**Hand-over after the customer visit: smart servo actuator**

The customer makes small drives on its own lines and sells to schools, labs and robot builders. It wants one complete robot joint: motor, gearing, angle sensing and control in one case, on a shared bus. Volume is 100,000 a year. Cost matters a great deal: this is the cheapest model of a serious range, though not a toy.

**Performance at 12 V**
- 1.5 N m at stall and 61 rpm unloaded.
- Holds 0.3 kg at 100 mm for long periods.
- Beginners stall it often. A stall of a few seconds must not break it.
- Works as a positioned joint over a full turn and as an endlessly turning wheel.
- Knows its angle at switch-on, in steps of 0.1° or finer. Play at the output is 1° at most.
- 75 g at most. Dry indoor air, up to 40 °C.

**What it must fit**
- Existing frames fix the body: 28.5 mm wide, 34 mm from front to back, end face 35.25 mm from the output axis. At the other end it may reach 12.5 mm past the axis, because links swing there.
- Frame holes for M2.5 tapping screws: on each long side, 4 and 28 mm from the axis and 12 mm apart about mid-depth; on the end face, 16 x 12 mm; in front, two 22 mm apart, 8 mm from the axis.
- Links bolt to four M2 threads on a 16 mm circle, round an 8 mm boss up to 2 mm high. Forked links also bolt to a free-turning face at the back with the same threads. The two faces are 38.2 mm apart.
- Bus: ground, 6.5 to 12 V and data, on two three-pin EH sockets so that units chain. The cable leaves at either side, or passes to the link through the rear pivot.

**The maker's means:** moulding, pressing, machining, grinding, heat treatment and assembly in house; regular suppliers for castings, powder metal, electronics, springs, rubber, motors and standard parts.

---

## What a stalled joint asks

The lasting load is 0.3 kg x 9.81 x 0.1 m = 0.29 N m, a fifth of stall. Stall therefore sizes the teeth, pins and bearings, and the lasting load sizes the heat.

A brushed motor, 17 mm across and 18 long, gives 8.5 mN m at 1.4 A and runs at 15,800 rpm. With four meshes at 0.68 overall efficiency:

- Torque: 8.5 mN m x 258.5 x 0.68 = 1.49 N m.
- Speed: 15,800 / 258.5 = 61 rpm.

The ratio has no room either way: more torque costs speed.

## Fitting 258.5:1 and a motor into 28.5 mm

| Choice | Option | Result |
|---|---|---|
| Motor place | Under the output axis | It fills z 2.9 to 20.9, where the angle sensor and rear pivot's screw must stand |
| | **Beside it, 24.5 mm away** | Leaves the axis free at both ends |
| Gear stages | Three equal ones of 6.37 | With a 12-tooth pinion of module 0.4, the last wheel has 76 teeth and a 15.2 mm pitch radius; only 12.5 is allowed |
| | **Four** | The last wheel has 45 teeth and a 9.28 mm tip radius |
| Gear material | Acetal | Yields near 65 MPa; the last mesh sees about 260 |
| | **Case-hardened steel** | Holds at stall |
| Angle sensing | Potentiometer | Has a gap in its turn |
| | **Magnet and chip** | Absolute, no contact, endless |
| Board place | Behind the motor | 1.7 mm is left there, for a 1 mm board and its components |
| | **Round the motor, at z 13** | Puts the chip under the output shaft |
| Case | Two shells | Gears and board need access from opposite sides, so a separate gear plate is needed |
| | **Three shells** | The middle one carries a deck with a room on each side |

Heights z run from the back face. The last wheel clears the end wall by about 0.5 mm, which puts the case end 11.25 mm from the axis.

## The train, mesh by mesh

The ratio is 44/9 x 47/10 x 36/12 x 45/12. The first two meshes have module 0.3, the last two 0.4.

| Mesh | Force at stall: wheel's torque / its pitch radius | Shared face |
|---|---|---|
| Motor to gear 1 | 0.038 N m / 6.6 mm = 6 N | 1.2 mm |
| Gear 1 to gear 2 | 0.16 N m / 7.05 mm = 23 N | 1.5 mm |
| Gear 2 to gear 3 | 0.44 N m / 7.2 mm = 61 N | 2.2 mm |
| Gear 3 to output | 1.5 N m / 9 mm = 167 N | 4.0 mm |

The last mesh bends its teeth with 167 / (4.0 x 0.4) = 104 MPa, times about 2.5 for tooth form: 260 MPa. Wrought case-hardened teeth bear about 430 MPa in lasting service, moulded ones somewhat less.

Backlash narrows toward the output, where it counts: 0.065, 0.05, 0.04 and 0.025 mm. Seen at the horn, these add up to 0.29°. Pin and bearing play come on top.

Each compound gear runs on a fixed steel pin through a bonded bronze bush. Pin 3 takes 167 / cos 20° = 178 N from the last mesh, 2.2 mm from one seat and 4.7 from the other, and 65 N from gear 2, 1.2 mm from the far seat. That bends it with (178 x 4.7 + 65 x 1.2) / 6.9 x 2.2 / 0.785 = 370 MPa, which a hardened 2 mm pin, yielding above 1,000 MPa, bears easily.

## One moulding sets the centres

The middle shell holds the inner bearing, motor nose, three gear pins and two dowels, so one mould sets every centre distance at the deck. The front shell supports the far ends of shaft and pins. A round hole for each would jam if the two shells shrank differently. Only the first dowel therefore has a round seat; the second has a slot pointing at the first. Each pin ends in a short slot across its load, so the slot's sides carry most of the force whichever way the horn drives.

## From shaft to horn

- **Bearings:** two 6 x 10 x 2.5 ball bearings, 9.9 mm between centres. The inner one takes 178 x 6.25 / 9.9 = 112 N from the mesh and about 8 N from a 15 N link load at the horn, against a static rating of about 200 N.
- **Fit:** outer rings are pressed into the shells and 5.98 mm journals slide into the inner rings, so no pressing force crosses the balls.
- **Spline:** nine teeth, one left out, so the horn fits one way. Flank pressure is 1,500 / (9 x 0.75 x 3.9 x 2.58) = 22 MPa, fit for glass-filled nylon, which breaks near 100 MPa when moist. The shaft's end is staked over the horn.
- **Sensor:** a 6 x 2 magnet turns 2.8 mm above the board, which leaves about 1 mm over the chip.

## Rear pivot and cable

The idler ring turns on a fixed, flanged cap with 0.3 mm of play. Its outer face lies 2 mm behind the case and the horn's 2.2 mm in front, which gives the 38.2 mm fork.

Two bus sockets, wired in parallel, face the back at the long sides. A snap-on cover closes the band over and between them. A cable leaves by a side window, or runs under the cover and through a notch in the cap to the link. The ring is of unfilled nylon with a rounded lip, because the cable bends round it. Four motor leads, two to a pole, lie in a bow under the motor and end in a plug.

## Pieces and how they are made

| Piece | Material | Process and what it asks |
|---|---|---|
| Front, back shell | PA6-GF30 | Injection moulding, open-and-shut; 0.6° draft |
| Middle shell | PA6-GF30 | Injection moulding; four slides for the outside and its holes |
| Horn, magnet carrier | PA6-GF30 | Injection moulding |
| Cable cover, idler ring | PA6 | Injection moulding; the cover's legs must flex |
| Idler cap | Acetal | Injection moulding; slides well on nylon |
| Lens | PC | Injection moulding |
| Output gear | 16MnCr5 | Metal injection moulding, case-hardened, journals ground; splined end left soft for staking |
| Gears 1 to 3, motor pinion | 16MnCr5 | Metal injection moulding, case-hardened; gears 1 to 3 have wheel and pinion in one |
| Gear bushes | Phosphor bronze | Turned and reamed |
| Board | FR4 | Four layers, reflowed |
| Labels | PET | Die-cut |

At 100,000 a year the moulds pay, and moulding a compound gear whole saves a joint that would carry torque. Bought parts are the motor, bearings, pins, dowels, magnet, M2 inserts, connectors and screws.

## Assembly and service

1. Press bearing, pins and dowels into the middle shell. Fit the motor, its pinion already bonded on, from behind and screw it down from the gear side.
2. Drop in the output gear, then gears 1, 3 and 2, and grease them. Press the other bearing into the front shell, and close it with four screws. Run the motor from its plug and measure the no-load current: a tight unit can still be opened here.
3. Press on the horn and stake it, with the shaft's inner end on an anvil.
4. Turn over. Bond in the magnet carrier, fit the board, plug in the motor and store the zero.
5. Fit lens, back shell, cover, idler and labels.

The board can be replaced from behind. The gears and motor cannot: the staked horn and bonded carrier lock the shaft in its bearings.

## Check against the brief

| Target | Verdict |
|---|---|
| 1.5 N m, 61 rpm | 1.49 N m and 61 rpm by calculation, without margin; to be tested |
| 0.3 kg at 100 mm, lasting, at 40 °C | Motor loss about 0.28² x 8 = 0.6 W; heating to be tested |
| Survives short stalls | Teeth, pin 3 and bearings hold the steady stall torque by calculation; the rotor's blow when a link is stopped at full speed comes on top and has to be worked out before release; the motor takes 1.4² x 8 = 16 W and bears it for seconds only, so the firmware must cut the current to 0.28 A after 2 s and keep it there for 30 s, which isn't in the model yet; to be tested |
| Full turn and endless turning | Met; not endless with a cable through the rear pivot |
| Steps of 0.1° | Met with a 12-bit sensor: 360 / 4,096 = 0.09° |
| Play of 1° | Estimated at 0.6°; to be tested |
| 75 g | Estimated at 59 to 64 g; to be weighed |
| 12.5 mm past the axis | Met: 11.25 mm |
| Frame and link interfaces | Met; boss 1.8 mm high. On the surface, the end sticker and the front's address label would stand 0.1 mm proud of the sizes that the frames fix, so each lies in a recess 0.15 mm deep. The front's leaves 0.65 mm of shell over the ends of pins 1 and 2, which don't push on it |
| Bus and cable ways | Sockets and side exits met; three wires of up to 1.9 mm through the pivot to be tested |
| Low cost | Not costed; pieces, moulds and assembly time have to be priced before release |

Weak spots, which I accept except where a change is named:

- Moulded seats set a last mesh with only 0.025 mm of backlash, so some units may run tight. The pin seats are therefore tuned in the mould, and every unit gets a no-load current test.
- The bearing seats are left as moulded and may lie out of line. The journals' play and the bearings' own let the shaft lean for about 0.13 mm of that; the first mouldings have to be measured, and the mould corrected if they lie further out.
- There is no brake, so an arm drops when power goes: a need missed. The board needs a switch that closes without power and shorts the motor, so that the arm sinks slowly. Its type, its drive and its room on the board have to be worked out: a horn forced round by hand at 61 rpm sends about 12 / 8 = 1.5 A through it, either way, and it must open before the bridge drives the motor. How fast the arm sinks under load has to be tested.
- The sockets carry 3 A, enough for two stalled units in a chain. More would overheat the plugs and cable nearest the supply, so the instructions call for a 2 A time-lag fuse at the host, one to each chain; a 3 A fuse could carry the 3 x 1.4 = 4.2 A of three stalled units for an hour.
- The case is not sealed.

The model that follows still lacks the motor's shorting switch. That holds up its release, because people could be hurt.

design.py (build123d, millimetres) builds the pieces and their assembly, and ends with product, the parts list, where each made piece names the folder of its shop programs. Its other words: bodies: what moves as one, the first standing still; joins: how the copies of a body hold; joints: a tree, each at 0 in the pose drawn; couples: gears, screws, belts and cables; cables: drawn only; order: each copy with the way it comes from, and how far; show: about six seconds of the product at work; stands: false if it is held, hung or bolted down; mounted: what a wall, door or bench holds; set: formed after fitting; yearly: how many are made in a year; spec: the ratings, loads, sizes and flows of such a product; drives: what moves each axis; tools: tool points with their payload. Part 1 of 2:

FILE: design.py
from collections import namedtuple
from math import acos, atan2, copysign, cos, degrees, dist, pi, radians, sin, tan

from build123d import *


# Case. The origin is on the output axis at the back face; x runs to the label end, z to the horn.
length, width, depth = 46.5, 28.5, 34
horn_end = -11.25
label_end = horn_end + length
mid_x = horn_end + length / 2
corner_chamfer, edge_break = 2, 0.3
back_seam = 5.5
front_seam = depth - back_seam
pocket_r, pocket_depth = 3.25, 3
screw_pitch = (40, 22)
corners = [(mid_x + i * screw_pitch[0] / 2, j * screw_pitch[1] / 2) for i in (-1, 1) for j in (-1, 1)]
draft = 0.6
wall, lid_wall, skin = 1.4, 1.7, 1.2  # middle shell's sides, the other shells' sides, floors
rim, lip_h, lip_play = 0.8, 0.8, 0.1  # rebated joint between the shells
post_r, post_hole_d = 2.3, 2.15  # corner posts
lead_in, blend_r = 0.3, 0.4
# Two dowels locate the front shell; they enter it before the gear pins and the journal do
dowels, dowel_d, dowel_length, dowel_z, dowel_boss_d = [(-2, -11.5), (32.2, 2.5)], 2, 10, 21.8, 4.2
pin_press, pin_end_play, pin_lead = 0.012, 0.1, 0.15  # dowels and gear pins are tight in the middle shell by this share of their size
# In the front shell only the first dowel's seat is round. The second's is a slot that points at it, and takes up the difference in the two shells' shrinkage
# Each gear pin ends in a short slot that lies across its load: the slot's sides carry the tooth forces both ways, and along it a tight mesh can ease
dowel_play, slot_play, dowel_travel, pin_travel = 0.01, 0.04, 0.4, 0.08  # in the round seat, across a slot, and so much more along it
pin_slot_turns = (90, 150, 0)  # of gears 1, 2 and 3, in degrees from +x
well_at, well, well_r, well_depth = (-0.2, 11.8), (3.6, 3), 0.9, 0.6  # shallow well in the front face, beside the horn

pilot_d = 2.1
pilot_depth, front_hole_depth, slot_depth = 4, 3.5, 2.6  # as deep as wheels and motor allow
pilot_rise = 12
side_holes_x, end_holes_y = (4, 28), (-8, 8)
front_holes = [(8, j * screw_pitch[1] / 2) for j in (-1, 1)]
back_holes, back_hole_d, back_hole_depth = [(x, j * y) for x, y in ((-2.6, 12), (32, 5.6)) for j in (-1, 1)], 1.6, 1.7
slot_length, slot_w, slot_pitch = 7.8, 0.85, 1.85
hole_floor, hole_boss_w = 0.9, 4.2
pad_w, pad_depth, pad_h, pad_r = 4.5, pilot_depth + hole_floor, 16.4, 1.6  # ribs behind the mounting holes

screw_d, screw_length, screw_head_d, screw_rim = 2.5, 10, 4.5, 0.4
screw_hole_d, countersink_depth, screw_turn = 2.7, 1.3, 25

horn_d, horn_h, horn_top = 20.5, 3, 36.2
horn_z = horn_top - horn_h
horn_step = (0.35, 0.2)
horn_boss_d, horn_boss_top = 8, 38
horn_mouth_d, horn_mouth_z = 5.6, 37.2
horn_turn = 55
bolt_circle, insert_d, insert_length, dowel_hole_d = 16, 3, 3, 1.6
dimple_circle, dimple_d, dimple_depth = 10.8, 1.4, 0.5
horn_hub_d, horn_hub_gap = 7.6, 0.1  # the horn seats on the spline's end, and leaves the outer bearing's inner ring free to lean
recess_d, recess_depth = 21, 1.2

# Cable band and its cover
band_x0, band_x1 = 9, 19.5
band_x, band_w = (band_x0 + band_x1) / 2, band_x1 - band_x0
band_floor = back_seam - skin
band_half = 8.4  # the floor ends here, at the sockets
notch_h, barb, cover_play, cover_frame = 0.6, 0.4, 0.1, 1.2
# Each leg bends 0.3. The cover goes on over the band's sloping mouth with about 18 N, and each end comes off with about 16 N.
release_angle, mouth_angle, mouth_w = 45, 30, 0.4  # the barbs' backs and the band's mouth slope so much to the cover's way
barb_rise = barb / tan(radians(release_angle))
hook_z = back_seam - barb_rise * cover_play / barb
crest_z, cover_top = hook_z + barb_rise, back_seam + notch_h - cover_play
cover_rib, cover_gap = 0.8, 0.15  # the rib round the hood stiffens the cover's waist and stops on the band's floor
window_w, window_z, window_r = 8.3, 2.2, 0.8
tongue, hood_t = ((13.1, 3.2), (band_x1, 8.5)), 1.1  # the back shell's hood over the motor
groove = ((2.4, 2.4), (band_x0 + 0.2, 6.6))  # cable way from the band to the idler cap
leg_t, leg_return = 1, 2.6  # legs that catch the board when a plug is pulled
keeper = (0.9, 2.6, 4.6)  # ribs on the cover that keep the plugs in: x, y and top

idler_proud, idler_h, idler_bore = 2, 3.1, 10.2
collar_d, collar_h, collar_r = 12.8, 0.8, 0.8  # the ring's rounded inner lip, which the bus cable bends round
cap_flange_d, cap_flange_h, cap_cup_d, cap_floor_z, idler_play = 11.6, 0.9, 7.6, 2.9, 0.2
cap_h = cap_floor_z + idler_proud - 0.1
journal_play, flange_play = 0.3, 0.4  # on the diameter; the ring runs on the cap's journal alone
cap_gate_at, gate_well_d, gate_well_depth = (0, 3.7), 2.2, 0.6  # the cap is gated on its inner end; a well in the back shell takes the vestige
cap_notch_angle, cap_key = 80, (1.2, 1.6, 0.8)
idler_screw_length, idler_screw_head, idler_boss_d, idler_boss_top = 8, (4.4, 1.8), 5.4, 10.2

# Gear train: (44/9) x (47/10) x (36/12) x (45/12) = 258.5. All gears are metal injection mouldings, case-hardened
# At stall the last three meshes bend their teeth with 130 to 270 MPa, more than a plastic bears.
# Each mesh's backlash comes off the wheel's teeth: wide in the fast meshes, where the horn hardly feels it, and close in the last.
Gear = namedtuple("Gear", "module teeth shift z0 z1 backlash", defaults=[0])
pressure_angle, pinion_depth, wheel_depth, root_fillet = 20, 2.3, 2.4, 0.25  # depths and fillet in modules
motor_pinion = Gear(0.3, 9, 0.35, 24.7, 26.5)
wheel_1 = Gear(0.3, 44, -0.35, 25.1, 26.3, 0.065)
pinion_1 = Gear(0.3, 10, 0.4, 29.1, 31)
wheel_2 = Gear(0.3, 47, -0.4, 29.5, pinion_1.z1, 0.05)
pinion_2 = Gear(0.4, 12, 0.3, 26.7, wheel_2.z0)
wheel_3 = Gear(0.4, 36, -0.3, 26.9, 29.1, 0.04)
pinion_3 = Gear(0.4, 12, 0.3, 22.4, wheel_3.z0)
output_wheel = Gear(0.4, 45, -0.3, 22.5, 26.5, 0.025)
gear_3_bearing = 20  # degrees from +x, seen from the output axis

# Compound gears: wheel and pinion are one piece. A bronze bush, bonded in up to its head, runs greased on a fixed pin. z0 and z1 are the thrust faces
Bush = namedtuple("Bush", "d length head_d head_h")
Stage = namedtuple("Stage", "wheel pinion bush z0 z1 pin_d pin_length pin_top boss_d")
bush_1, bush_2, bush_3 = Bush(1.65, 5.9, 2.6, 0.4), Bush(2.3, 4.2, 2.8, 1.8), Bush(2.7, 6.1, 3.4, 0.5)  # gear 2's head reaches down past wheel 1; gear 3's is sunk in its wheel
stage_1 = Stage(wheel_1, pinion_1, bush_1, wheel_1.z0 - bush_1.head_h, 31.1, 1, 11, 33.1, 3.2)
stage_2 = Stage(wheel_2, pinion_2, bush_2, pinion_2.z0 - bush_2.head_h, wheel_2.z1, 1.5, 11, 33.1, 3.6)
stage_3 = Stage(wheel_3, pinion_3, bush_3, pinion_3.z0, wheel_3.z1, 2, 14, 31.8, 4)
hub_1_d, collar_1_d, bush_gap = 4, 2.4, 0.03  # gear 1's hub and thrust collar; the bond line round each bush
wheel_boss_d, wheel_web, wheel_rim = 6.2, 0.55, 2.7  # a wheel is cored to this share of its width, inside a rim of so many modules
running_play, end_float, gear_break, bush_break = 0.02, 0.1, 0.1, 0.06  # end float: at each end of a compound gear

# Output shaft and its MR106 bearings. Each outer ring is pressed home to a lip in its shell, and the shaft slides into the inner rings
bearing_bore, bearing_d, bearing_w = 6, 10, 2.5
inner_ring_d, outer_ring_bore = 7.2, 8.7
deck_top, deck_t = 22.1, 1.2
deck_under = deck_top - deck_t
inner_bearing_z, outer_bearing_z = deck_top - bearing_w, 29.5
outer_bearing_top = outer_bearing_z + bearing_w
bearing_lip_d, bearing_lip_t, bearing_boss_d, bearing_press = 8.8, 0.8, 12.6, 0.04
journal_d, hub_d, shaft_float = 5.98, 7, 0.08  # the journals' play lets the shaft lean where the moulded seats are 0.13 out of line; the float lies between the hub and the inner bearing
journal_top = outer_bearing_top - 0.2
# A straight-sided spline drives the horn. It is a light press on its root and flanks; one tooth is left out, so the horn fits one way.
spline_d, spline_root_d, spline_w, spline_pitch, spline_press, spline_play = 5.9, 4.4, 0.8, 36, 0.02, 0.1
spline_top = horn_top
stake_d, shaft_top = 5.1, 37.9  # the shaft's soft end, spread over the horn
centre_d, centre_depth = 2.6, 0.6  # the staking punch's dent
stem_d, stem_hole_depth, core_d, core_depth, key_w, key_depth = 3.4, 7, 2.2, 13, 1, 1
web_t, web_d, web_holes, web_hole_d = 1.5, 14.4, 6, 2.8  # the wheel is cored out from below

# Angle sensor's magnet
magnet_d, magnet_h, carrier_d, carrier_floor, stem_length, glue_gap = 6, 2, 7.9, 0.8, 3, 0.04
key_play = 0.15
magnet_z = inner_bearing_z - carrier_floor - magnet_h

# Motor
motor_x, motor_d, motor_length, motor_shaft_d = 24.5, 17, 18, 1.5
nose_d, nose_h, nose_play, tail_d, tail_h = 6, 1.2, 0.02, 5, 0.9
# The pinion's teeth are solid. Its hub is bonded over the shaft's end, which stops it, and is driven by the shaft's flat.
motor_shaft_top, motor_flat, motor_flat_length = 24.3, 0.25, 1.4
pinion_hub_d, pinion_hub_z, pinion_gap = 3.8, 22.3, 0.02
armature_d, armature_z = 11.8, (-14, -3)
motor_screw_pitch, motor_screw_length, motor_screw_hole_d, motor_tap_depth = 11, 4, 2.4, 2.7
motor_screws = [(motor_x, j * motor_screw_pitch / 2) for j in (-1, 1)]
motor_pad_d, motor_pad_top = 4.4, 22.8  # under the screws' heads
terminal_x, terminal_pitch, terminal, terminal_relief = 5.5, 3, (1.5, 0.3, 1.4), 0.3
cradle_t, cradle_h, cradle_arc, motor_play = 1.1, 4, 110, 0.2

# Board and its connectors
board_z, board_t, board_half, board_end, board_play = 13, 1, 12.6, 21.6, 0.15
board_top = board_z + board_t
ledge_t, ledge_reach, side_ledges_x = 1.2, 1.8, (7.9, 20.6)
# Two pegs centre the angle sensor on the output axis, and a screw on each side of it clamps the board.
board_pegs, peg_hole_d, peg_play, peg_length, peg_boss_d = [(-7.6, j * 6) for j in (-1, 1)], 1.6, 0.05, 1.6, 2.8
board_screws, board_screw_d, board_screw_length = [(-1.9, j * 9.6) for j in (-1, 1)], 2.2, 6.5
board_hole_d, board_pilot_d, board_boss_d = 2.5, 1.8, 4.4
bus_socket, bus_pitch, bus_tail, bus_pin_y = (10, 3.8, 6), 2.5, 3.2, 10.4  # JST B3B-EH-A
motor_socket, motor_pitch, motor_tail, motor_pin_x = (7.5, 3.5, 4.5), 1.5, 2.7, 14.2  # JST B4B-ZR, two pins to a pole
socket_back = 2.2  # from the row of pins to the housing's far side
plug_proud, plug_grip = 1.1, 0.03
lead_d, lead_bow = 0.8, 7.5  # the motor's pigtail bows out this far to each side, under the motor

# Status light's lens in the horn end
lens_z, lens_face, lens_stem, lens_face_t, lens_length, lens_play = 11.4, (5, 3), (4, 2), 0.8, 2.2, 0.2

# Labels, blank
film = 0.1
type_label, type_label_x, type_label_r, label_recess = (7.6, 13.4), 29.9, 0.8, 0.15
address_label, address_label_x = (12, 19.4), 19
sticker_d, sticker_z = 9, 15.2

UP = (Align.CENTER, Align.CENTER, Align.MIN)
DOWN = (Align.CENTER, Align.CENTER, Align.MAX)


def polar(r, angle, about=(0, 0)):
    return about[0] + r * cos(radians(angle)), about[1] + r * sin(radians(angle))


def heading(a, b):
    return degrees(atan2(b[1] - a[1], b[0] - a[0]))


def centres(wheel, pinion):
    return wheel.module * (wheel.teeth + pinion.teeth) / 2


def tip_d(gear):
    return gear.module * (gear.teeth + 2 + 2 * gear.shift)


def root_d(gear):
    return tip_d(gear) - 2 * gear.module * (wheel_depth if gear.backlash else pinion_depth)


def face_width(gear):
    return gear.z1 - gear.z0


def meshed(wheel, wheel_at, wheel_turn, pinion, pinion_at):
    """The pinion's angle at which its teeth lie in the wheel's gaps."""
    way = heading(wheel_at, pinion_at)
    return way + 180 - (180 - wheel.teeth * (way - wheel_turn)) / pinion.teeth


# Axes of the train, each at its centre distance from its neighbours
output_at, motor_at = (0, 0), (motor_x, 0)
gear_3_at = polar(centres(output_wheel, pinion_3), gear_3_bearing)
gear_2_at = polar(centres(wheel_3, pinion_2), 0, gear_3_at)
to_gear_1, to_motor, gear_1_to_motor = centres(wheel_2, pinion_1), dist(gear_2_at, motor_at), centres(wheel_1, motor_pinion)
spread = degrees(acos((to_gear_1**2 + to_motor**2 - gear_1_to_motor**2) / (2 * to_gear_1 * to_motor)))
gear_1_at = polar(to_gear_1, heading(gear_2_at, motor_at) - spread, gear_2_at)
arbors = [(stage_1, gear_1_at), (stage_2, gear_2_at), (stage_3, gear_3_at)]
gear_3_turn = meshed(output_wheel, output_at, horn_turn, pinion_3, gear_3_at)
gear_2_turn = meshed(wheel_3, gear_3_at, gear_3_turn, pinion_2, gear_2_at)
gear_1_turn = meshed(wheel_2, gear_2_at, gear_2_turn, pinion_1, gear_1_at)
motor_turn = meshed(wheel_1, gear_1_at, gear_1_turn, motor_pinion, motor_at)


# ---------------------------------------------------------------- sketches and features

def case_plan(inset=0):
    """The case seen along the axis, or a line that far inside it."""
    with BuildSketch() as plan:
        with Locations((mid_x, 0)):
            Rectangle(length - 2 * inset, width - 2 * inset)
        chamfer(plan.vertices(), corner_chamfer - inset * (2 - 2**0.5))
    return plan.sketch


def corner_plan(r):
    """The four corners, each rounded about its screw and open to the outside."""
    reach = 6
    with BuildSketch() as plan:
        with Locations(*[(x + (reach if x > mid_x else -reach), y + (reach if y > 0 else -reach)) for x, y in corners]):
            RectangleRounded(2 * (reach + r), 2 * (reach + r), r)
    return plan.sketch


def room_plan(inset, corner_r, blend=0):
    """The room inside a shell, between its corner posts."""
    posts = corner_plan(corner_r)
    with BuildSketch() as plan:
        with Locations((mid_x, 0)):
            Rectangle(length - 2 * inset, width - 2 * inset)
        add(posts, mode=Mode.SUBTRACT)
        if blend:
            fillet([v for v in plan.vertices() if min(length / 2 - abs(v.X - mid_x), width / 2 - abs(v.Y)) < inset + 0.01], blend)
    return plan.sketch


def blocks(places, x_size, y_size, r=0):
    with BuildSketch() as plan:
        with Locations(*places):
            RectangleRounded(x_size, y_size, r) if r else Rectangle(x_size, y_size)
    return plan.sketch


def wedge_plan(narrow, wide, x_end, grow=0):
    """A trapezoid on the centre line that widens toward +x and runs on to x_end."""
    half = [(narrow[0] - grow, narrow[1] + grow / 2), (wide[0] - grow / 2, wide[1] + grow), (x_end, wide[1] + grow)]
    with BuildSketch() as plan:
        Polygon(*[(x, -y) for x, y in half], *half[::-1], align=None)
    return plan.sketch


def pad_plan(grow=0):
    """The ribs behind the mounting holes; they run out through the walls."""
    across, deep = pad_w + 2 * grow, 2 * (pad_depth + grow)
    with BuildSketch() as plan:
        with Locations(*[(x, j * width / 2) for x in side_holes_x for j in (-1, 1)]):
            RectangleRounded(across, deep, pad_r + grow)
        with Locations(*[(label_end, y) for y in end_holes_y]):
            RectangleRounded(deep, across, pad_r + grow)
    return plan.sketch


def teeth_plan(gear):
    """Involute spur teeth, the first on +x. A wheel's roots are round; a pinion's are filleted, to clear the wheel's broad tips."""
    m, alpha = gear.module, radians(pressure_angle)
    pitch_r = m * gear.teeth / 2
    base_r, tip_r = pitch_r * cos(alpha), tip_d(gear) / 2
    root_r = root_d(gear) / 2
    flank_r = max(base_r, root_r + 0.3 * m)
    thickness = m * (pi / 2 + 2 * gear.shift * tan(alpha)) - gear.backlash

    def half(r):
        roll = acos(min(1, base_r / r))
        return degrees(thickness / (2 * pitch_r) + tan(alpha) - alpha - tan(roll) + roll)

    step, foot = 360 / gear.teeth, half(flank_r)
    with BuildLine() as tooth:
        for side in (-1, 1):
            ThreePointArc(*[polar(r, side * half(r)) for r in (flank_r, (flank_r + tip_r) / 2, tip_r)])
        ThreePointArc(*[polar(tip_r, k * half(tip_r)) for k in (-1, 0, 1)])
        if gear.backlash:
            ThreePointArc(polar(flank_r, foot), polar(root_r, step / 2), polar(flank_r, step - foot))
        else:
            FilletPolyline(polar(flank_r, foot), polar(root_r, foot), polar(root_r, step - foot), polar(flank_r, step - foot), radius=root_fillet * m)
    with BuildSketch() as plan:
        make_face([edge.rotate(Axis.Z, k * step) for k in range(gear.teeth) for edge in tooth.edges()])
    return plan.sketch


def spline_plan(outside, root, tooth):
    """The horn's spline with these diameters and this tooth width. The missing tooth lies on -x."""
    with BuildSketch() as plan:
        with PolarLocations(outside / 2, 360 // spline_pitch - 1, spline_pitch - 180, 360 - spline_pitch):
            Rectangle(outside / 2, tooth)
        Circle(outside / 2, mode=Mode.INTERSECT)
        Circle(root / 2)
    return plan.sketch


def drafted(plan, z0, z1, mode=Mode.ADD, angle=draft):
    """Extrudes a plan from z0 to z1, narrowing on the way."""
    for face in plan.faces():
        face = face.moved(Location((0, 0, z0)))
        extrude(face if face.normal_at().Z * (z1 - z0) > 0 else -face, abs(z1 - z0), taper=angle, mode=mode)


def hollow(inset, corner_r, rim_z, floor_z):
    """Cores a shell out from its rim to its floor, with draft and blended corners."""
    with BuildPart(mode=Mode.PRIVATE) as room:
        drafted(room_plan(inset, corner_r, 1.5 * blend_r), rim_z, rim_z - abs(floor_z - rim_z))
        fillet(room.edges().group_by(Axis.Z)[0], blend_r)
    add(room.part if floor_z < rim_z else room.part.mirror(Plane.XY.offset(rim_z)), mode=Mode.SUBTRACT)


def turned(points, at=((0, 0),), mode=Mode.ADD):
    """Revolves a section of (radius, z) points about upright axes."""
    with BuildPart(mode=Mode.PRIVATE) as body:
        with BuildSketch(Plane.XZ):
            Polygon(*points, align=None)
        revolve(axis=Axis.Z)
    with Locations(*at):
        add(body.part, mode=mode)


def boss(at, d, z0, z1, mode=Mode.ADD, angle=draft):
    """Round bosses or recesses, d across at z0 and narrowing toward z1."""
    turned([(0, z0), (d / 2, z0), (d / 2 - abs(z1 - z0) * tan(radians(angle)), z1), (0, z1)], at, mode)


def seat(at, d, z0, z1, lead=lead_in, angle=0):
    """Holes from a chamfered mouth at z0 to z1."""
    way, lean = 1 if z1 > z0 else -1, (abs(z1 - z0) - lead) * tan(radians(angle))
    turned([(0, z0), (d / 2 + lead, z0), (d / 2, z0 + way * lead), (d / 2 - lean, z1), (0, z1)], at, Mode.SUBTRACT)


def slotted_seat(at, turn, across, travel, z0, z1, lead=lead_in):
    """A slot turned that far from +x, from a chamfered mouth at z0 up to z1."""
    for wide, top, angle in ((across, z1, 0), (across + 2 * lead, z0 + lead, 45)):
        with BuildSketch(mode=Mode.PRIVATE) as plan:
            with Locations(at):
                SlotCenterToCenter(travel, wide, rotation=turn)
        drafted(plan.sketch, z0, top, Mode.SUBTRACT, angle)


def dowel_bosses():
    """The dowels' bosses in plan, each run into its wall."""
    with BuildSketch() as plan:
        for x, y in dowels:
            with Locations(Location((x, y), 0 if x > mid_x else -90)):
                SlotCenterPoint((dowel_boss_d / 2, 0), (0, 0), dowel_boss_d)
    return plan.sketch


def lid_blank():
    """What front and back shell share: the drafted block with its corner pockets, broken edges and lip."""
    floor, inside = depth - pocket_depth, case_plan(0.2).face()
    with BuildPart() as lid:
        drafted(case_plan(), front_seam, depth)
        chamfer(lid.edges().group_by(Axis.Z)[-1], edge_break)
        drafted(corner_plan(pocket_r), depth, floor, Mode.SUBTRACT)
        rims = lid.edges().filter_by_position(Axis.Z, floor - 0.01, floor + 0.01).filter_by(GeomType.LINE)
        chamfer([e for e in rims if not inside.is_inside((e.center().X, e.center().Y, 0))], edge_break)
        drafted(case_plan(rim + lip_play), front_seam, front_seam - lip_h, angle=3)
    return lid.part


def countersinks(floor, way):
    """Seats of the case screws, going that way from the pockets' floors."""
    head_r, hole_r, rim_h = screw_head_d / 2 + 0.1, screw_hole_d / 2, screw_rim - 0.1
    section = [(0, 0), (head_r, 0), (head_r, rim_h), (hole_r, countersink_depth), (hole_r, 4), (0, 4)]
    turned([(r, floor + way * z) for r, z in section], corners, Mode.SUBTRACT)


def bolt_pattern(z0, z1):
    """Four insert holes with four plain holes between them, as on horn and idler."""
    boss([polar(bolt_circle / 2, a) for a in range(0, 360, 90)], insert_d, z0, z1, Mode.SUBTRACT, 0)
    boss([polar(bolt_circle / 2, a) for a in range(45, 360, 90)], dowel_hole_d, z0, z1, Mode.SUBTRACT, 0)


def mounting_planes():
    """One plane on the outside at each pair of mounting holes, with x across and y along the axis."""
    sides = [Plane((x, j * width / 2, depth / 2), (-j, 0, 0), (0, j, 0)) for x in side_holes_x for j in (-1, 1)]
    return sides + [Plane((label_end, y, depth / 2), (0, 1, 0), (1, 0, 0)) for y in end_holes_y]


# ---------------------------------------------------------------- case

def make_front_shell():
    ceiling, recess_floor, dowel_floor = depth - skin, depth - recess_depth, dowel_z + dowel_length + pin_end_play
    with BuildPart() as shell:
        add(lid_blank())
        hollow(lid_wall, pocket_r + skin, front_seam - lip_h, ceiling)
        # Floor of the horn's recess, bearing boss and bosses of the pins, dowels and front holes
        drafted(blocks([(0, 0)], recess_d + 2 * skin, width) & room_plan(1, pocket_r + skin / 2), ceiling, recess_floor - skin)
        boss([output_at], bearing_boss_d, ceiling, outer_bearing_z)
        for stage, at in arbors:
            boss([at], stage.boss_d, ceiling, stage.z1 + end_float)
        drafted(blocks([(x, y + copysign(0.5, y)) for x, y in front_holes], hole_boss_w, hole_boss_w + 1, 1.5), ceiling, depth - front_hole_depth - hole_floor)
        drafted(dowel_bosses() & case_plan(rim + 2 * lip_play), ceiling, front_seam - lip_h)
        boss([output_at], recess_d, depth, recess_floor, Mode.SUBTRACT)
        drafted(blocks([well_at], *well, well_r), depth, depth - well_depth, Mode.SUBTRACT)
        seat([output_at], bearing_d - bearing_press, outer_bearing_z, outer_bearing_top)
        boss([output_at], bearing_lip_d, depth, outer_bearing_z, Mode.SUBTRACT, 0)
        for (stage, at), turn in zip(arbors, pin_slot_turns):
            slotted_seat(at, turn, stage.pin_d + slot_play, pin_travel, stage.z1 + end_float, stage.pin_top + pin_end_play, pin_lead)
        seat(dowels[:1], dowel_d + dowel_play, front_seam - lip_h, dowel_floor)
        slotted_seat(dowels[1], heading(*dowels), dowel_d + slot_play, dowel_travel, front_seam - lip_h, dowel_floor)
        boss(front_holes, pilot_d, depth, depth - front_hole_depth, Mode.SUBTRACT)
        countersinks(depth - pocket_depth, -1)
        label = blocks([(type_label_x, 0)], type_label[0] + 0.4, type_label[1] + 0.4, type_label_r + 0.2)
        drafted(label, depth, depth - label_recess, Mode.SUBTRACT, 0)
        label = blocks([(address_label_x, 0)], address_label[0] + 0.4, address_label[1] + 0.4)
        drafted(label, depth, depth - label_recess, Mode.SUBTRACT, 0)
    return shell.part


def lens_shape(play=0):
    """The lens's window with its mouth on z = 0, or the lens, that much smaller."""
    with BuildPart() as lens:
        drafted(blocks([(0, 0)], *(size - play for size in lens_face), 0.8), 0, lens_face_t, angle=0)
        drafted(blocks([(0, 0)], *(size - play for size in lens_stem), 0.5), lens_face_t, lens_length, angle=0)
    return lens.part


def lens_plane():
    return Plane((horn_end, 0, lens_z), (0, 1, 0), (1, 0, 0))


def make_lens():
    with BuildPart() as lens:
        add(lens_shape(lens_play))
        chamfer(lens.edges().group_by(Axis.Z)[-1], lead_in)
    return lens.part


def make_middle_shell():
    within = case_plan(rim + 0.1)
    with BuildPart() as shell:
        drafted(case_plan(), back_seam, front_seam, angle=0)
        # Gear room above the deck, motor and board room below it, each with its rebate
        hollow(wall, post_r, front_seam, deck_top)
        hollow(wall, post_r, back_seam, deck_under)
        drafted(case_plan(rim), front_seam, front_seam - lip_h, Mode.SUBTRACT, 3)
        drafted(case_plan(rim), back_seam, back_seam + lip_h, Mode.SUBTRACT, 3)
        drafted(pad_plan() & within, deck_top, (depth + pad_h) / 2)
        drafted(pad_plan() & within, deck_under, (depth - pad_h) / 2)
        # Ledges, pegs and screw bosses for the board
        sides = [(x, j * (width / 2 - 1 - ledge_reach / 2)) for x in (*side_ledges_x, board_screws[0][0]) for j in (-1, 1)]
        drafted(blocks(sides, ledge_t, ledge_reach), deck_under, board_top)
        drafted(blocks([(horn_end + 1 + ledge_reach / 2, y) for _, y in board_pegs], ledge_reach, ledge_t), deck_under, board_top)
        boss(board_pegs, peg_boss_d, deck_under, board_top)
        peg_r, peg_end = (peg_hole_d - peg_play) / 2, board_top - peg_length
        turned([(0, board_top), (peg_r, board_top), (peg_r, peg_end + lead_in), (peg_r - lead_in, peg_end), (0, peg_end)], board_pegs)
        boss(board_screws, board_boss_d, deck_under, board_top)
        seat(board_screws, board_pilot_d, board_top, board_z + board_screw_length + 0.7, angle=draft)
        # Motor's cradle, nose hole and screw holes
        bore_r, lean = motor_d / 2 + motor_play, cradle_h * tan(radians(draft))
        with BuildSketch(Plane(motor_at, x_dir=polar(1, 180 - cradle_arc / 2), z_dir=polar(1, 90 - cradle_arc / 2))):
            Polygon((bore_r, deck_under), (bore_r + lean, deck_under - cradle_h), (bore_r + cradle_t - lean, deck_under - cradle_h),
                    (bore_r + cradle_t, deck_under), align=None)
        revolve(axis=Axis((motor_x, 0, 0), (0, 0, 1)), revolution_arc=cradle_arc)
        seat([motor_at], nose_d + nose_play, deck_under, deck_top, pin_lead)
        boss(motor_screws, motor_pad_d, deck_top, motor_pad_top)
        boss(motor_screws, motor_screw_hole_d, deck_under, motor_pad_top, Mode.SUBTRACT, 0)
        # Seats of the inner bearing, the gear pins and the dowels
        boss([output_at], bearing_boss_d, deck_under, inner_bearing_z - bearing_lip_t)
        boss([gear_3_at], stage_3.boss_d + 0.4, deck_under, stage_3.pin_top - stage_3.pin_length - skin)
        seat([output_at], bearing_d - bearing_press, deck_top, inner_bearing_z)
        boss([output_at], bearing_lip_d, deck_top, inner_bearing_z - bearing_lip_t, Mode.SUBTRACT, 0)
        for stage, at in arbors:
            boss([at], stage.boss_d, deck_top, stage.z0 - end_float)
            seat([at], stage.pin_d * (1 - pin_press), stage.z0 - end_float, stage.pin_top - stage.pin_length, pin_lead)
        drafted(dowel_bosses() & within, deck_top, front_seam - lip_h - lip_play)
        seat(dowels, dowel_d * (1 - pin_press), front_seam - lip_h - lip_play, dowel_z)
        for mouth in (back_seam + lip_h, front_seam - lip_h):
            seat(corners, post_hole_d, mouth, depth / 2, angle=draft)
        # Mounting holes, with two coring slots between each pair
        with BuildSketch(*mounting_planes()):
            with GridLocations(0, pilot_rise, 1, 2):
                Circle(pilot_d / 2)
        extrude(amount=-pilot_depth, mode=Mode.SUBTRACT)
        with BuildSketch(*mounting_planes()):
            with GridLocations(slot_pitch, 0, 2, 1):
                RectangleRounded(slot_w, slot_length, 0.2)
        extrude(amount=-slot_depth, mode=Mode.SUBTRACT)
        # Notches for the cover's barbs
        with BuildSketch(Plane.XZ):
            with Locations((band_x, back_seam)):
                Trapezoid(band_w + 2 * (notch_h + cover_gap), notch_h, 45, align=(Align.CENTER, Align.MIN))
        extrude(amount=width, both=True, mode=Mode.SUBTRACT)
        # Window of the status light
        with Locations(lens_plane()):
            add(lens_shape(), mode=Mode.SUBTRACT)
        # Recess of the inspection sticker, which keeps it within the case's length
        with BuildSketch(Plane((label_end, 0, sticker_z), (0, 1, 0), (1, 0, 0))):
            Circle(sticker_d / 2 + 0.2)
        extrude(amount=-label_recess, mode=Mode.SUBTRACT)
    return shell.part


def make_back_shell():
    seat_floor, band_wall = idler_h - idler_proud + idler_play, notch_h + leg_t
    within = room_plan(1, pocket_r + skin / 2)
    with BuildPart() as shell:
        add(lid_blank().mirror(Plane.XY.offset(depth / 2)))
        hollow(lid_wall, pocket_r + skin, back_seam + lip_h, skin)
        # Walls behind the idler's seat, the cable groove and the band
        drafted(blocks([(0, 0)], 2 * band_x, width) & within, skin, seat_floor + skin, angle=0)
        boss([output_at], collar_d + 2 * (idler_play + skin), seat_floor + skin, seat_floor + collar_h + skin)
        boss([output_at], idler_bore + 2 * skin, seat_floor + skin, cap_floor_z + skin)
        drafted(wedge_plan(*groove, band_x, skin), skin, back_seam)
        drafted(blocks([(band_x, 0)], band_w + 2 * band_wall + 0.2, width) & within, skin, back_seam)
        drafted(wedge_plan(*tongue, motor_x, -hood_t), back_seam, skin, Mode.SUBTRACT)
        boss([output_at], idler_boss_d, cap_floor_z + skin, idler_boss_top)
        boss([cap_gate_at], gate_well_d + skin, cap_floor_z + skin, cap_floor_z + skin + gate_well_depth)
        boss([at for at in back_holes if at[0] > mid_x], back_hole_d + 2, skin, back_hole_depth + hole_floor)
        drafted(blocks([(band_x, 0)], band_w + 2 * notch_h, width), back_seam, back_seam + lip_h, Mode.SUBTRACT, 0)
        # Legs beside the sockets; they stop short of the board, so that a thick one can't hold the seam open
        for i in (-1, 1):
            for j in (-1, 1):
                x = band_x + i * (band_w / 2 + band_wall)
                drafted(blocks([(x - i * leg_t / 2, j * (board_half + band_half) / 2 - j * 0.3)], leg_t, board_half - band_half + 0.6), back_seam, board_z - board_play)
                drafted(blocks([(x - i * (leg_return / 2 + 0.6), j * (band_half - 0.1 - leg_t / 2))], leg_return, leg_t), back_seam, board_z - board_play)
        # Room for the motor and its terminals
        boss([motor_at], motor_d + 4 * motor_play, board_z, deck_under - motor_length - 2 * motor_play, Mode.SUBTRACT)
        boss([(motor_x + terminal_x, 0)], terminal_pitch + 2, skin, skin - terminal_relief, Mode.SUBTRACT, 0)
        # Cable band round the motor's hood, open at both sockets
        band = blocks([(band_x, 0)], band_w + 0.1, width + 2)
        drafted(band - wedge_plan(*tongue, motor_x), 0, band_floor, Mode.SUBTRACT)
        drafted(band - blocks([(band_x, 0)], length, 2 * band_half), 0, back_seam, Mode.SUBTRACT)
        # Slopes at the band's mouth that lead the cover's barbs in
        with BuildSketch(*[Plane.XZ.offset(j * width / 2) for j in (-1, 1)]):
            with Locations((band_x, 0)):
                Trapezoid(band_w + 2 * mouth_w, 2 * mouth_w, 90 - mouth_angle, align=(Align.CENTER, Align.MIN))
        extrude(amount=lid_wall, both=True, mode=Mode.SUBTRACT)
        # Idler's seat, cable groove, the cap's key, gate well and screw hole
        boss([output_at], recess_d, 0, seat_floor, Mode.SUBTRACT)
        boss([output_at], collar_d + 2 * idler_play, seat_floor, seat_floor + collar_h, Mode.SUBTRACT)
        boss([output_at], idler_bore, seat_floor, cap_floor_z, Mode.SUBTRACT)
        drafted(wedge_plan(*groove, band_x0 + 1), 0, band_floor, Mode.SUBTRACT)
        drafted(blocks([(-idler_bore / 2, 0)], 2 * cap_key[0], cap_key[1]), cap_floor_z, cap_floor_z - cap_key[2], angle=0)
        boss([cap_gate_at], gate_well_d, cap_floor_z, cap_floor_z + gate_well_depth, Mode.SUBTRACT)
        seat([output_at], post_hole_d, cap_floor_z, idler_boss_top, angle=draft)
        boss(back_holes, back_hole_d, 0, back_hole_depth, Mode.SUBTRACT)
        countersinks(pocket_depth, 1)
    return shell.part


def cover_room(reach=band_w):
    """What lies between the cover's two side frames, out to that reach on either side."""
    with BuildPart() as room:
        drafted(blocks([(band_x, 0)], 2 * reach, width - 2 * cover_frame), cover_top, skin)
    return room.part


def make_cable_cover():
    across = band_w - 2 * cover_play
    with BuildPart() as cover:
        drafted(blocks([(band_x, 0)], across, width), hook_z, 0)
        chamfer(cover.edges().group_by(Axis.Z)[0].filter_by(Axis.X), edge_break)
        with BuildSketch(Plane.XZ):
            side = [(across / 2, hook_z), (across / 2 + barb, crest_z), (across / 2, cover_top)]
            Polygon(*[(band_x + x, z) for x, z in side], *[(band_x - x, z) for x, z in side[::-1]], align=None)
        extrude(amount=width / 2, both=True)
        add(cover_room(), mode=Mode.SUBTRACT)
        with BuildSketch(Plane.XZ) as window:
            with Locations((band_x, window_z)):
                Trapezoid(window_w - 0.1, depth / 4, 90 + draft, align=(Align.CENTER, Align.MIN))
            fillet(window.vertices().group_by(Axis.Y)[0], window_r)
        extrude(amount=width, both=True, mode=Mode.SUBTRACT)
        # Rib round the motor's hood, cut-outs for the hood and the idler, and ribs over the plugs' ends
        waist = blocks([(band_x, 0)], across - 0.4, 2 * (band_half - 0.2))
        drafted((wedge_plan(*tongue, motor_x, cover_gap + cover_rib) - wedge_plan(*tongue, motor_x, cover_gap)) & waist, skin, band_floor - cover_play)
        drafted(wedge_plan(*tongue, motor_x, cover_gap), 0, skin, Mode.SUBTRACT, 0)
        boss([output_at], recess_d, 0, skin, Mode.SUBTRACT, 0)
        places = [(band_x + i * (across - keeper[0] - 0.4) / 2, j * bus_pin_y) for i in (-1, 1) for j in (-1, 1)]
        drafted(blocks(places, *keeper[:2]), skin, keeper[2])
    return cover.part


# ---------------------------------------------------------------- horn and idler

def make_horn():
    """The disc stands on z = 0; the hub reaches below it, nearly to the outer bearing's inner ring."""
    r, boss_r = horn_d / 2, horn_boss_d / 2
    hub, mouth, top = (z - horn_z for z in (outer_bearing_top + horn_hub_gap, horn_mouth_z, horn_boss_top))
    bore_r, neck_r, mouth_r = (spline_root_d - spline_press) / 2, (spline_root_d + spline_play) / 2, horn_mouth_d / 2
    spline_end = spline_top - horn_z
    step_w, step_h = horn_step
    with BuildPart() as horn:
        turned([(bore_r, hub), (horn_hub_d / 2, hub), (boss_r, 0), (r, 0), (r - 0.04, horn_h - step_h), (r - step_w, horn_h - step_h),
                (r - step_w, horn_h), (boss_r, horn_h), (boss_r - 0.03, top), (mouth_r, top), (mouth_r, mouth), (neck_r, mouth),
                (neck_r, spline_end), (bore_r, spline_end)])
        fillet(horn.edges().group_by(Axis.Z)[-1].sort_by(SortBy.RADIUS)[-1], 0.25)
        # Splined bore and its lead-in
        drafted(spline_plan(spline_d + spline_play, 2 * bore_r, spline_w - spline_press), hub, spline_end, Mode.SUBTRACT, 0)
        turned([(0, hub), (spline_d / 2 + 0.1, hub), (bore_r, hub + lead_in), (0, hub + lead_in)], mode=Mode.SUBTRACT)
        bolt_pattern(0, horn_h)
        boss([polar(dimple_circle / 2, a) for a in (0, 120, 240)], dimple_d, horn_h, horn_h - dimple_depth, Mode.SUBTRACT, 10)
    return horn.part


def make_idler_ring():
    r, bore_r, rebate_r, rebate = horn_d / 2, idler_bore / 2, (cap_flange_d + flange_play) / 2, cap_flange_h + idler_play
    with BuildPart() as ring:
        turned([(rebate_r, 0), (r - 0.24, 0), (r - 0.04, 0.2), (r, idler_h), (collar_d / 2, idler_h), (collar_d / 2 - 0.2, idler_h + collar_h),
                (bore_r, idler_h + collar_h), (bore_r, rebate + lead_in), (bore_r + lead_in, rebate), (rebate_r, rebate)])
        fillet(ring.edges().group_by(Axis.Z)[-1].sort_by(SortBy.RADIUS)[0], collar_r)
        bolt_pattern(0, idler_h)
    return ring.part


def cap_notch():
    """The way of the bus cable through the idler cap"""
    (x, y), r = groove[0], cap_flange_d / 2
    with BuildPart() as notch:
        drafted(wedge_plan((x - 0.1, y), (r, y + (r - x) * tan(radians(cap_notch_angle / 2))), band_x0), cap_h, 0)
    return notch.part


def make_idler_cap():
    body_r, floor, hole_r = (idler_bore - journal_play) / 2, cap_h - skin, screw_hole_d / 2
    with BuildPart() as cap:
        turned([(cap_cup_d / 2, 0), (cap_flange_d / 2, 0), (cap_flange_d / 2, cap_flange_h), (body_r + 0.02, cap_flange_h),
                (body_r - 0.02, cap_h - lead_in), (body_r - lead_in, cap_h), (hole_r, cap_h), (hole_r, floor), (cap_cup_d / 2 - 0.1, floor)])
        add(cap_notch(), mode=Mode.SUBTRACT)
        # Recess for the shell's key
        drafted(blocks([(-idler_bore / 2, 0)], 2 * (cap_key[0] + idler_play), cap_key[1] + idler_play), cap_h, cap_h - cap_key[2] - idler_play, Mode.SUBTRACT, 0)
    return cap.part


# ---------------------------------------------------------------- gears

def compound_gear(stage):
    """Wheel and pinion at their heights in the case. The wheel is cored on the pinion's side."""
    wheel, core = stage.wheel, (1 - wheel_web) * face_width(stage.wheel)
    face, floor = (wheel.z1, wheel.z1 - core) if stage.pinion.z0 > wheel.z0 else (wheel.z0, wheel.z0 + core)
    inner, outer = wheel_boss_d / 2, root_d(wheel) / 2 - wheel_rim * wheel.module
    with BuildPart() as gear:
        for teeth in (wheel, stage.pinion):
            drafted(teeth_plan(teeth), teeth.z0, teeth.z1, angle=0)
        turned([(inner, face), (outer, face), (outer - gear_break, floor), (inner + gear_break, floor)], mode=Mode.SUBTRACT)
    return gear.part


def make_gear_1():
    with BuildPart() as gear:
        add(compound_gear(stage_1))
        boss([(0, 0)], hub_1_d, wheel_1.z1, pinion_1.z0)
        boss([(0, 0)], collar_1_d, pinion_1.z1, stage_1.z1)
        seat([(0, 0)], bush_1.d + bush_gap, wheel_1.z0, stage_1.z1, gear_break)
    return gear.part


def make_gear_2():
    with BuildPart() as gear:
        add(compound_gear(stage_2))
        seat([(0, 0)], bush_2.d + bush_gap, pinion_2.z0, wheel_2.z1, gear_break)
    return gear.part


def make_gear_3():
    shoulder = wheel_3.z1 - bush_3.head_h
    with BuildPart() as gear:
        add(compound_gear(stage_3))
        boss([(0, 0)], bush_3.head_d + 2 * gear_break, wheel_3.z1, shoulder, Mode.SUBTRACT)
        seat([(0, 0)], bush_3.d + bush_gap, shoulder, pinion_3.z0, gear_break)
    return gear.part


def gear_bush(stage):
    """With its shoulder on z = 0, the shank above and the head below."""
    bush = stage.bush
    with BuildPart() as part:
        Cylinder(bush.head_d / 2, bush.head_h, align=DOWN)
        Cylinder(bush.d / 2, bush.length, align=UP)
        Hole((stage.pin_d + running_play) / 2)
        chamfer([*part.edges().group_by(Axis.Z)[-1], part.edges().group_by(Axis.Z)[0].sort_by(SortBy.RADIUS)[0]], bush_break)
    return part.part


def make_gear_bush_1():
    return gear_bush(stage_1)


def make_gear_bush_2():
    return gear_bush(stage_2)


def make_gear_bush_3():
    return gear_bush(stage_3)


def motor_shaft_end(z0, gap=0):
    """The motor's shaft from z0 up, with its flat and chamfer, or the pinion's socket for it; z = 0 is the shaft's end."""
    r = (motor_shaft_d + gap) / 2
    with BuildPart() as shaft:
        turned([(0, z0), (r, z0), (r, -gear_break), (r - gear_break, 0), (0, 0)])
        with Locations((r, 0)):
            Box(2 * motor_flat, 2 * r, motor_flat_length - 5 * gap, align=DOWN, mode=Mode.SUBTRACT)
    return shaft.part


def make_motor_pinion():
    """With its hub's end on z = 0."""
    socket, hub_h = motor_shaft_top - pinion_hub_z, motor_pinion.z0 - pinion_hub_z
    with BuildPart() as gear:
        Cylinder(pinion_hub_d / 2, hub_h, align=UP)
        drafted(teeth_plan(motor_pinion), hub_h, hub_h + face_width(motor_pinion), angle=0)
        with Locations((0, 0, socket)):
            add(motor_shaft_end(-socket, pinion_gap), mode=Mode.SUBTRACT)
        seat([(0, 0)], motor_shaft_d + pinion_gap, 0, lead_in, pin_lead)
    return gear.part


def output_gear(end, stock=0):
    """Wheel and shaft, with the magnet's end on z = 0. end: the outline above the spline as (diameter, z); stock: what is left a side on the journals for grinding."""
    c, journal, shoulder = lead_in, journal_d + 2 * stock, deck_top + shaft_float
    outline = [(0, inner_bearing_z), (journal - 2 * c, inner_bearing_z), (journal, inner_bearing_z + c), (journal, shoulder), (hub_d, shoulder), (hub_d, outer_bearing_z),
               (journal, outer_bearing_z), (journal, journal_top - c), (spline_d, journal_top - 0.1), (spline_d, spline_top - c),
               (spline_d - 2 * c, spline_top), (spline_root_d, spline_top), *end]
    z0, z1, root, tip = (z - inner_bearing_z for z in (output_wheel.z0, output_wheel.z1, journal_top, spline_top))
    with BuildPart() as gear:
        drafted(teeth_plan(output_wheel), z0, z1, angle=0)
        boss([(0, 0)], web_d, z0, z1 - web_t, Mode.SUBTRACT, 3)
        with PolarLocations((web_d + hub_d) / 4, web_holes):
            Hole(web_hole_d / 2)
        turned([(d / 2, z - inner_bearing_z) for d, z in outline])
        drafted(blocks([(0, 0)], hub_d, hub_d) - spline_plan(hub_d - lead_in, spline_root_d, spline_w), root, tip, Mode.SUBTRACT, 0)
        # Stepped coring, whose mouth and cross slot take the magnet's carrier
        seat([(0, 0)], stem_d, 0, stem_hole_depth, gear_break, draft)
        boss([(0, 0)], core_d, stem_hole_depth, core_depth, Mode.SUBTRACT)
        Box(hub_d, key_w, key_depth, align=UP, mode=Mode.SUBTRACT)
    return gear.part


def make_output_gear():
    return output_gear([(spline_root_d, horn_mouth_z), (stake_d, horn_mouth_z), (stake_d, shaft_top - 0.2), (stake_d - 0.4, shaft_top),
                        (centre_d, shaft_top), (0, shaft_top - centre_depth)])


def make_magnet_carrier():
    height, stem_r = magnet_h + carrier_floor, (stem_d - glue_gap) / 2
    with BuildPart() as carrier:
        boss([(0, 0)], carrier_d, height, 0)
        tip_r, top = stem_r - stem_length * tan(radians(draft)), height + stem_length
        turned([(0, height), (stem_r, height), (tip_r, top - lead_in), (tip_r - lead_in, top), (0, top)])
        drafted(blocks([(0, 0)], journal_d - 0.8, key_w - key_play), height, height + key_depth - key_play, angle=0)
        seat([(0, 0)], magnet_d + glue_gap, 0, magnet_h, pin_lead)
    return carrier.part


# ---------------------------------------------------------------- board and labels

def board_plan():
    posts, pads = corner_plan(post_r + 2 * board_play), pad_plan(board_play)
    start = horn_end + wall + 2 * board_play
    with BuildSketch() as plan:
        with Locations(((start + board_end) / 2, 0)):
            Rectangle(board_end - start, 2 * board_half)
        add(posts, mode=Mode.SUBTRACT)
        add(pads, mode=Mode.SUBTRACT)
        with Locations(motor_at):
            Circle(motor_d / 2 + 2 * board_play, mode=Mode.SUBTRACT)
        fillet([v for v in plan.vertices() if v.X < start + 0.01 or v.X > board_end - 0.01 or abs(v.Y) > board_half - 0.01], 0.5)
    return plan.sketch


bus_pins = [(band_x + k * bus_pitch, j * bus_pin_y) for j in (-1, 1) for k in (-1, 0, 1)]
motor_pins = [(motor_pin_x, k * motor_pitch / 2) for k in (-3, -1, 1, 3)]


def make_board():
    with BuildPart() as board:
        extrude(board_plan(), board_t)
        with Locations(*bus_pins):
            Hole(0.95 / 2)
        with Locations(*motor_pins):
            Hole(0.73 / 2)
        with Locations(*board_pegs):
            Hole(peg_hole_d / 2)
        with Locations(*board_screws):
            Hole(board_hole_d / 2)
    return board.part


def make_type_label():
    with BuildPart() as label:
        extrude(blocks([(0, 0)], *type_label, type_label_r), film)
    return label.part


def make_address_label():
    with BuildPart() as label:
        Box(*address_label, film, align=UP)
    return label.part


def make_inspection_sticker():
    with BuildPart() as label:
        Cylinder(sticker_d / 2, film, align=UP)
    return label.part


# ---------------------------------------------------------------- bought parts

def make_motor():
    """Can, magnets and brush cap, with the mounting face on z = 0."""
    with BuildPart() as motor:
        Cylinder(motor_d / 2, motor_length, align=DOWN)
        fillet(motor.edges().filter_by(GeomType.CIRCLE), 0.6)
        Cylinder(nose_d / 2, nose_h, align=UP)
        chamfer(motor.edges().group_by(Axis.Z)[-1], pin_lead)
        boss([(0, 0)], tail_d, -motor_length, -motor_length - tail_h, angle=10)
        boss([(0, 0)], armature_d + 0.6, armature_z[1] + 0.1, armature_z[0] - 0.1, Mode.SUBTRACT, 0)
        boss([(0, 0)], motor_shaft_d + 0.04, nose_h, -motor_length, Mode.SUBTRACT, 0)
        with GridLocations(0, motor_screw_pitch, 1, 2):
            Cylinder(1, motor_tap_depth, align=DOWN, mode=Mode.SUBTRACT)
        with Locations(*[(terminal_x, j * terminal_pitch / 2, -motor_length) for j in (-1, 1)]):
            Box(*terminal, align=DOWN)
    return motor.part


def make_motor_rotor():
    with BuildPart() as rotor:
        with Locations((0, 0, motor_shaft_top - deck_under)):
            add(motor_shaft_end(deck_under - motor_length + 0.1 - motor_shaft_top))
        boss([(0, 0)], armature_d, *armature_z, angle=0)
    return rotor.part


def bearing_ring(bore, outside):
    with BuildPart() as ring:
        Cylinder(outside / 2, bearing_w, align=UP)
        Hole(bore / 2)
        chamfer(ring.edges().filter_by(GeomType.CIRCLE), 0.1)
    return ring.part


def make_bearing_inner_ring():
    return bearing_ring(bearing_bore, inner_ring_d)


def make_bearing_outer_ring():
    """With the balls and their cage, which stand back from the faces."""
    with BuildPart() as ring:
        add(bearing_ring(outer_ring_bore, bearing_d))
        r0, r1 = inner_ring_d / 2 + 0.02, outer_ring_bore / 2 + 0.1
        turned([(r0, 0.3), (r1, 0.3), (r1, bearing_w - 0.3), (r0, bearing_w - 0.3)])
    return ring.part


def rod(d, height, edge):
    with BuildPart() as part:
        Cylinder(d / 2, height, align=UP)
        chamfer(part.edges().filter_by(GeomType.CIRCLE), edge)
    return part.part


def make_insert():
    with BuildPart() as insert:
        Cylinder(insert_d / 2, insert_length, align=DOWN)
        Hole(1)
    return insert.part


def cross_recess(top, across, deep):
    with BuildPart(mode=Mode.PRIVATE) as cross:
        with BuildSketch(Plane.XZ, Plane.YZ):
            Polygon((-across / 2, top), (-0.3, top - deep), (0.3, top - deep), (across / 2, top), align=None)
        extrude(amount=0.3, both=True)
        turned([(0, top), (across / 4, top), (0, top - deep)])
    add(cross.part, mode=Mode.SUBTRACT)


def make_case_screw():
    r, head_r = screw_d / 2, screw_head_d / 2
    with BuildPart() as screw:
        turned([(0, 0.1), (head_r - 0.3, 0.1), (head_r, -0.05), (head_r, -screw_rim), (r, r - head_r - screw_rim),
                (r, 0.4 - screw_length), (r - 0.4, -screw_length), (0, -screw_length)])
        cross_recess(0.1, 2.9, 1.5)
    return screw.part


def pan_screw(d, shank, head_d, head_h, point):
    with BuildPart() as screw:
        Cylinder(head_d / 2, head_h, align=UP)
        fillet(screw.edges().sort_by(Axis.Z)[-1], head_h / 2)
        turned([(0, 0), (d / 2, 0), (d / 2, point - shank), (d / 2 - min(point, 0.4 * d), -shank), (0, -shank)])
        cross_recess(head_h, 0.55 * head_d, 0.75 * head_h)
    return screw.part

def header(size, pitch, pins, pin_w, tail):
    """A shrouded, keyed pin header standing on z = 0, its pins on the x axis."""
    with BuildPart() as socket:
        with Locations((0, socket_back - size[1] / 2)):
            Box(*size, align=UP)
        with Locations((0, socket_back - size[1] / 2, 1.2)):
            Box(size[0] - 1, size[1] - 1, size[2], align=UP, mode=Mode.SUBTRACT)
        with Locations((0, socket_back, 2)):
            Box(pitch, 1.2, size[2], align=UP, mode=Mode.SUBTRACT)
        with Locations((0, 0, -tail)), GridLocations(pitch, 0, pins, 1):
            Box(pin_w, pin_w, tail + size[2] - 1, align=UP)
    return socket.part


def make_bus_socket():
    return header(bus_socket, bus_pitch, 3, 0.64, bus_tail)


def make_motor_socket():
    return header(motor_socket, motor_pitch, len(motor_pins), 0.5, motor_tail)


def make_motor_plug():
    """In the place that it has in its socket."""
    x_size, y_size, height = motor_socket
    with BuildPart() as plug:
        with Locations((0, socket_back - y_size / 2, 1.2)):
            Box(x_size - 1 + plug_grip, y_size - 1 + plug_grip, height - 1.2, align=UP)
        with Locations((0, socket_back - y_size / 2, height)):
            Box(x_size, y_size - 1, plug_proud, align=UP)
        with Locations((0, socket_back - 0.4, 2.2)):
            Box(motor_pitch - 0.1, 0.6, height - 2.2, align=UP)
        with GridLocations(motor_pitch, 0, len(motor_pins), 1):
            Box(0.5, 0.5, height - 0.8, align=UP, mode=Mode.SUBTRACT)
    return plug.part


# ---------------------------------------------------------------- assembly

def point(x, y, z):
    """A point of the case in the product's frame, whose floor is the idler's face."""
    return [x, y, z + idler_proud]


def place(at=(0, 0), z=0, turn=0, over=False):
    return Location(point(*at, z), (0, 0, turn)) * Rot(180 if over else 0, 0, 0)


if __name__ == "__main__":
    insert, case_screw = make_insert(), make_case_screw()
    inner_ring, outer_ring = make_bearing_inner_ring(), make_bearing_outer_ring()
    motor_screw, board_screw = pan_screw(2, motor_screw_length, 4, 1.6, 0.24), pan_screw(board_screw_d, board_screw_length, 4.2, 1.8, 1.8)
    bus_header, dowel = make_bus_socket(), rod(dowel_d, dowel_length, 0.2)
    pin_1, pin_2, pin_3 = (rod(stage.pin_d, stage.pin_length, 0.15) for stage, _ in arbors)
    assembly = Compound(children=[
        place() * make_middle_shell(),  # Middle shell-1
        place() * make_front_shell(),  # Front shell-1
        place() * make_back_shell(),  # Back shell-1
        place() * make_cable_cover(),  # Cable cover-1
        *[place(at, depth - pocket_depth, screw_turn) * case_screw for at in corners],  # Case screw
        *[place(at, pocket_depth, screw_turn, True) * case_screw for at in corners],  # Case screw
        place(z=horn_z, turn=horn_turn) * make_horn(),  # Horn-1
        *[place(polar(bolt_circle / 2, horn_turn + a), horn_top) * insert for a in range(0, 360, 90)],  # Insert
        place(z=-idler_proud, turn=horn_turn) * make_idler_ring(),  # Idler ring-1
        *[place(polar(bolt_circle / 2, horn_turn + a), -idler_proud, 0, True) * insert for a in range(0, 360, 90)],  # Insert
        place(z=0.1 - idler_proud) * make_idler_cap(),  # Idler cap-1
        place(z=cap_floor_z - skin, over=True) * pan_screw(screw_d, idler_screw_length, *idler_screw_head, 0.4),  # Idler screw-1
        place(z=inner_bearing_z, turn=horn_turn) * make_output_gear(),  # Output gear-1
        *[place(z=z) * inner_ring for z in (inner_bearing_z, outer_bearing_z)],  # Bearing inner ring
        *[place(z=z) * outer_ring for z in (inner_bearing_z, outer_bearing_z)],  # Bearing outer ring
        place(z=magnet_z, turn=horn_turn) * make_magnet_carrier(),  # Magnet carrier-1
        place(z=magnet_z) * rod(magnet_d, magnet_h, 0.15),  # Magnet-1
        place(gear_1_at, stage_1.pin_top - stage_1.pin_length) * pin_1,  # Gear pin 1-1
        place(gear_2_at, stage_2.pin_top - stage_2.pin_length) * pin_2,  # Gear pin 2-1
        place(gear_3_at, stage_3.pin_top - stage_3.pin_length) * pin_3,  # Gear pin 3-1
        *[place(at, dowel_z) * dowel for at in dowels],  # Dowel
        place(gear_1_at, turn=gear_1_turn) * make_gear_1(),  # Gear 1-1
        place(gear_2_at, turn=gear_2_turn) * make_gear_2(),  # Gear 2-1
        place(gear_3_at, turn=gear_3_turn) * make_gear_3(),  # Gear 3-1
        place(gear_1_at, wheel_1.z0) * make_gear_bush_1(),  # Gear bush 1-1
        place(gear_2_at, pinion_2.z0) * make_gear_bush_2(),  # Gear bush 2-1
        place(gear_3_at, wheel_3.z1 - bush_3.head_h, over=True) * make_gear_bush_3(),  # Gear bush 3-1
        place(motor_at, deck_under) * make_motor(),  # Motor-1
        place(motor_at, deck_under, motor_turn) * make_motor_rotor(),  # Motor rotor-1
        place(motor_at, pinion_hub_z, motor_turn) * make_motor_pinion(),  # Motor pinion-1
        *[place(at, motor_pad_top) * motor_screw for at in motor_screws],  # Motor screw
        place(z=board_z) * make_board(),  # Board-1
        *[place(at, board_z, over=True) * board_screw for at in board_screws],  # Board screw
        *[place((band_x, j * bus_pin_y), board_z, 90 + 90 * j, True) * bus_header for j in (-1, 1)],  # Bus socket
        place((motor_pin_x, 0), board_z, -90, True) * make_motor_socket(),  # Motor socket-1
        place((motor_pin_x, 0), board_z, -90, True) * make_motor_plug(),  # Motor plug-1
        place() * lens_plane().location * make_lens(),  # Lens-1
        place((type_label_x, 0), depth - label_recess) * make_type_label(),  # Type label-1
        place((address_label_x, 0), depth - label_recess) * make_address_label(),  # Address label-1
        Location(point(label_end - label_recess, 0, sticker_z), (0, 90, 0)) * make_inspection_sticker(),  # Inspection sticker-1
    ])


def copies(name, first, last):
    return [f"{name}-{n}" for n in range(first, last + 1)]


def put(names, way=1, travel=25):
    return {"put": names, "from": [0, 0, way], "travel": travel}


def hinge(name, moves, at, z):
    return {"name": name, "type": "hinge", "on": "case", "moves": moves, "at": point(*at, z), "axis": [0, 0, 1]}


def mesh(follows, drive, pinion_gear, wheel_gear, between):
    return {"follows": follows, "drive": drive, "ratio": -wheel_gear.teeth / pinion_gear.teeth, "between": between}


def motor_lead(pin_y):
    """One wire of the motor's pigtail: from a terminal on the far side, in a bow under the motor and up inside the hood, to that pin of the plug.
    It is long enough for the plug to lie back over the motor's end while the board goes in."""
    bend, low = 3 * lead_d, skin + lead_d / 2 + 0.1
    rise_x, tab_y = motor_x - motor_d / 2 - 0.9, copysign(terminal_pitch / 2, pin_y)
    aside = copysign((terminal[1] + lead_d) / 2, pin_y - tab_y)
    return {"d": lead_d, "finish": "red plastic" if pin_y < 0 else "black plastic", "through": [
        ["case", point(motor_x + terminal_x, tab_y + aside, low), [-1, 0, 0]],
        ["case", point(motor_x - 0.5, copysign(lead_bow, pin_y) + aside, low), [-1, 0, 0]],
        ["case", point(rise_x + bend, tab_y + aside, low), [-1, 0, 0]],
        ["case", point(rise_x, tab_y + aside, low + bend), [0, 0, 1]],
        ["case", point(motor_pin_x, pin_y, board_z - motor_socket[2] - plug_proud), [0, 0, 1]]]}


NYLON, BLACK, GEAR_STEEL = "PA6-GF30", "#232323 plastic", "case-hardening steel 16MnCr5"
MOTOR = "brushed DC motor 17 x 18, 12 V, 8 ohm, 8.5 mN m at 1.4 A, 15800 rpm, with a flat on the shaft and 25 mm leads"
BEARING = "ball bearing MR106 6x10x2.5"
GEAR_PINS = [f"Gear pin {n}-1" for n in (1, 2, 3)]

product = {
    "name": "Smart servo actuator",
    "yearly": 100000,
    "pieces": {
        "Front shell": {"folder": "front_shell", "material": NYLON, "finish": BLACK},
        "Middle shell": {"folder": "middle_shell", "material": NYLON, "finish": BLACK},
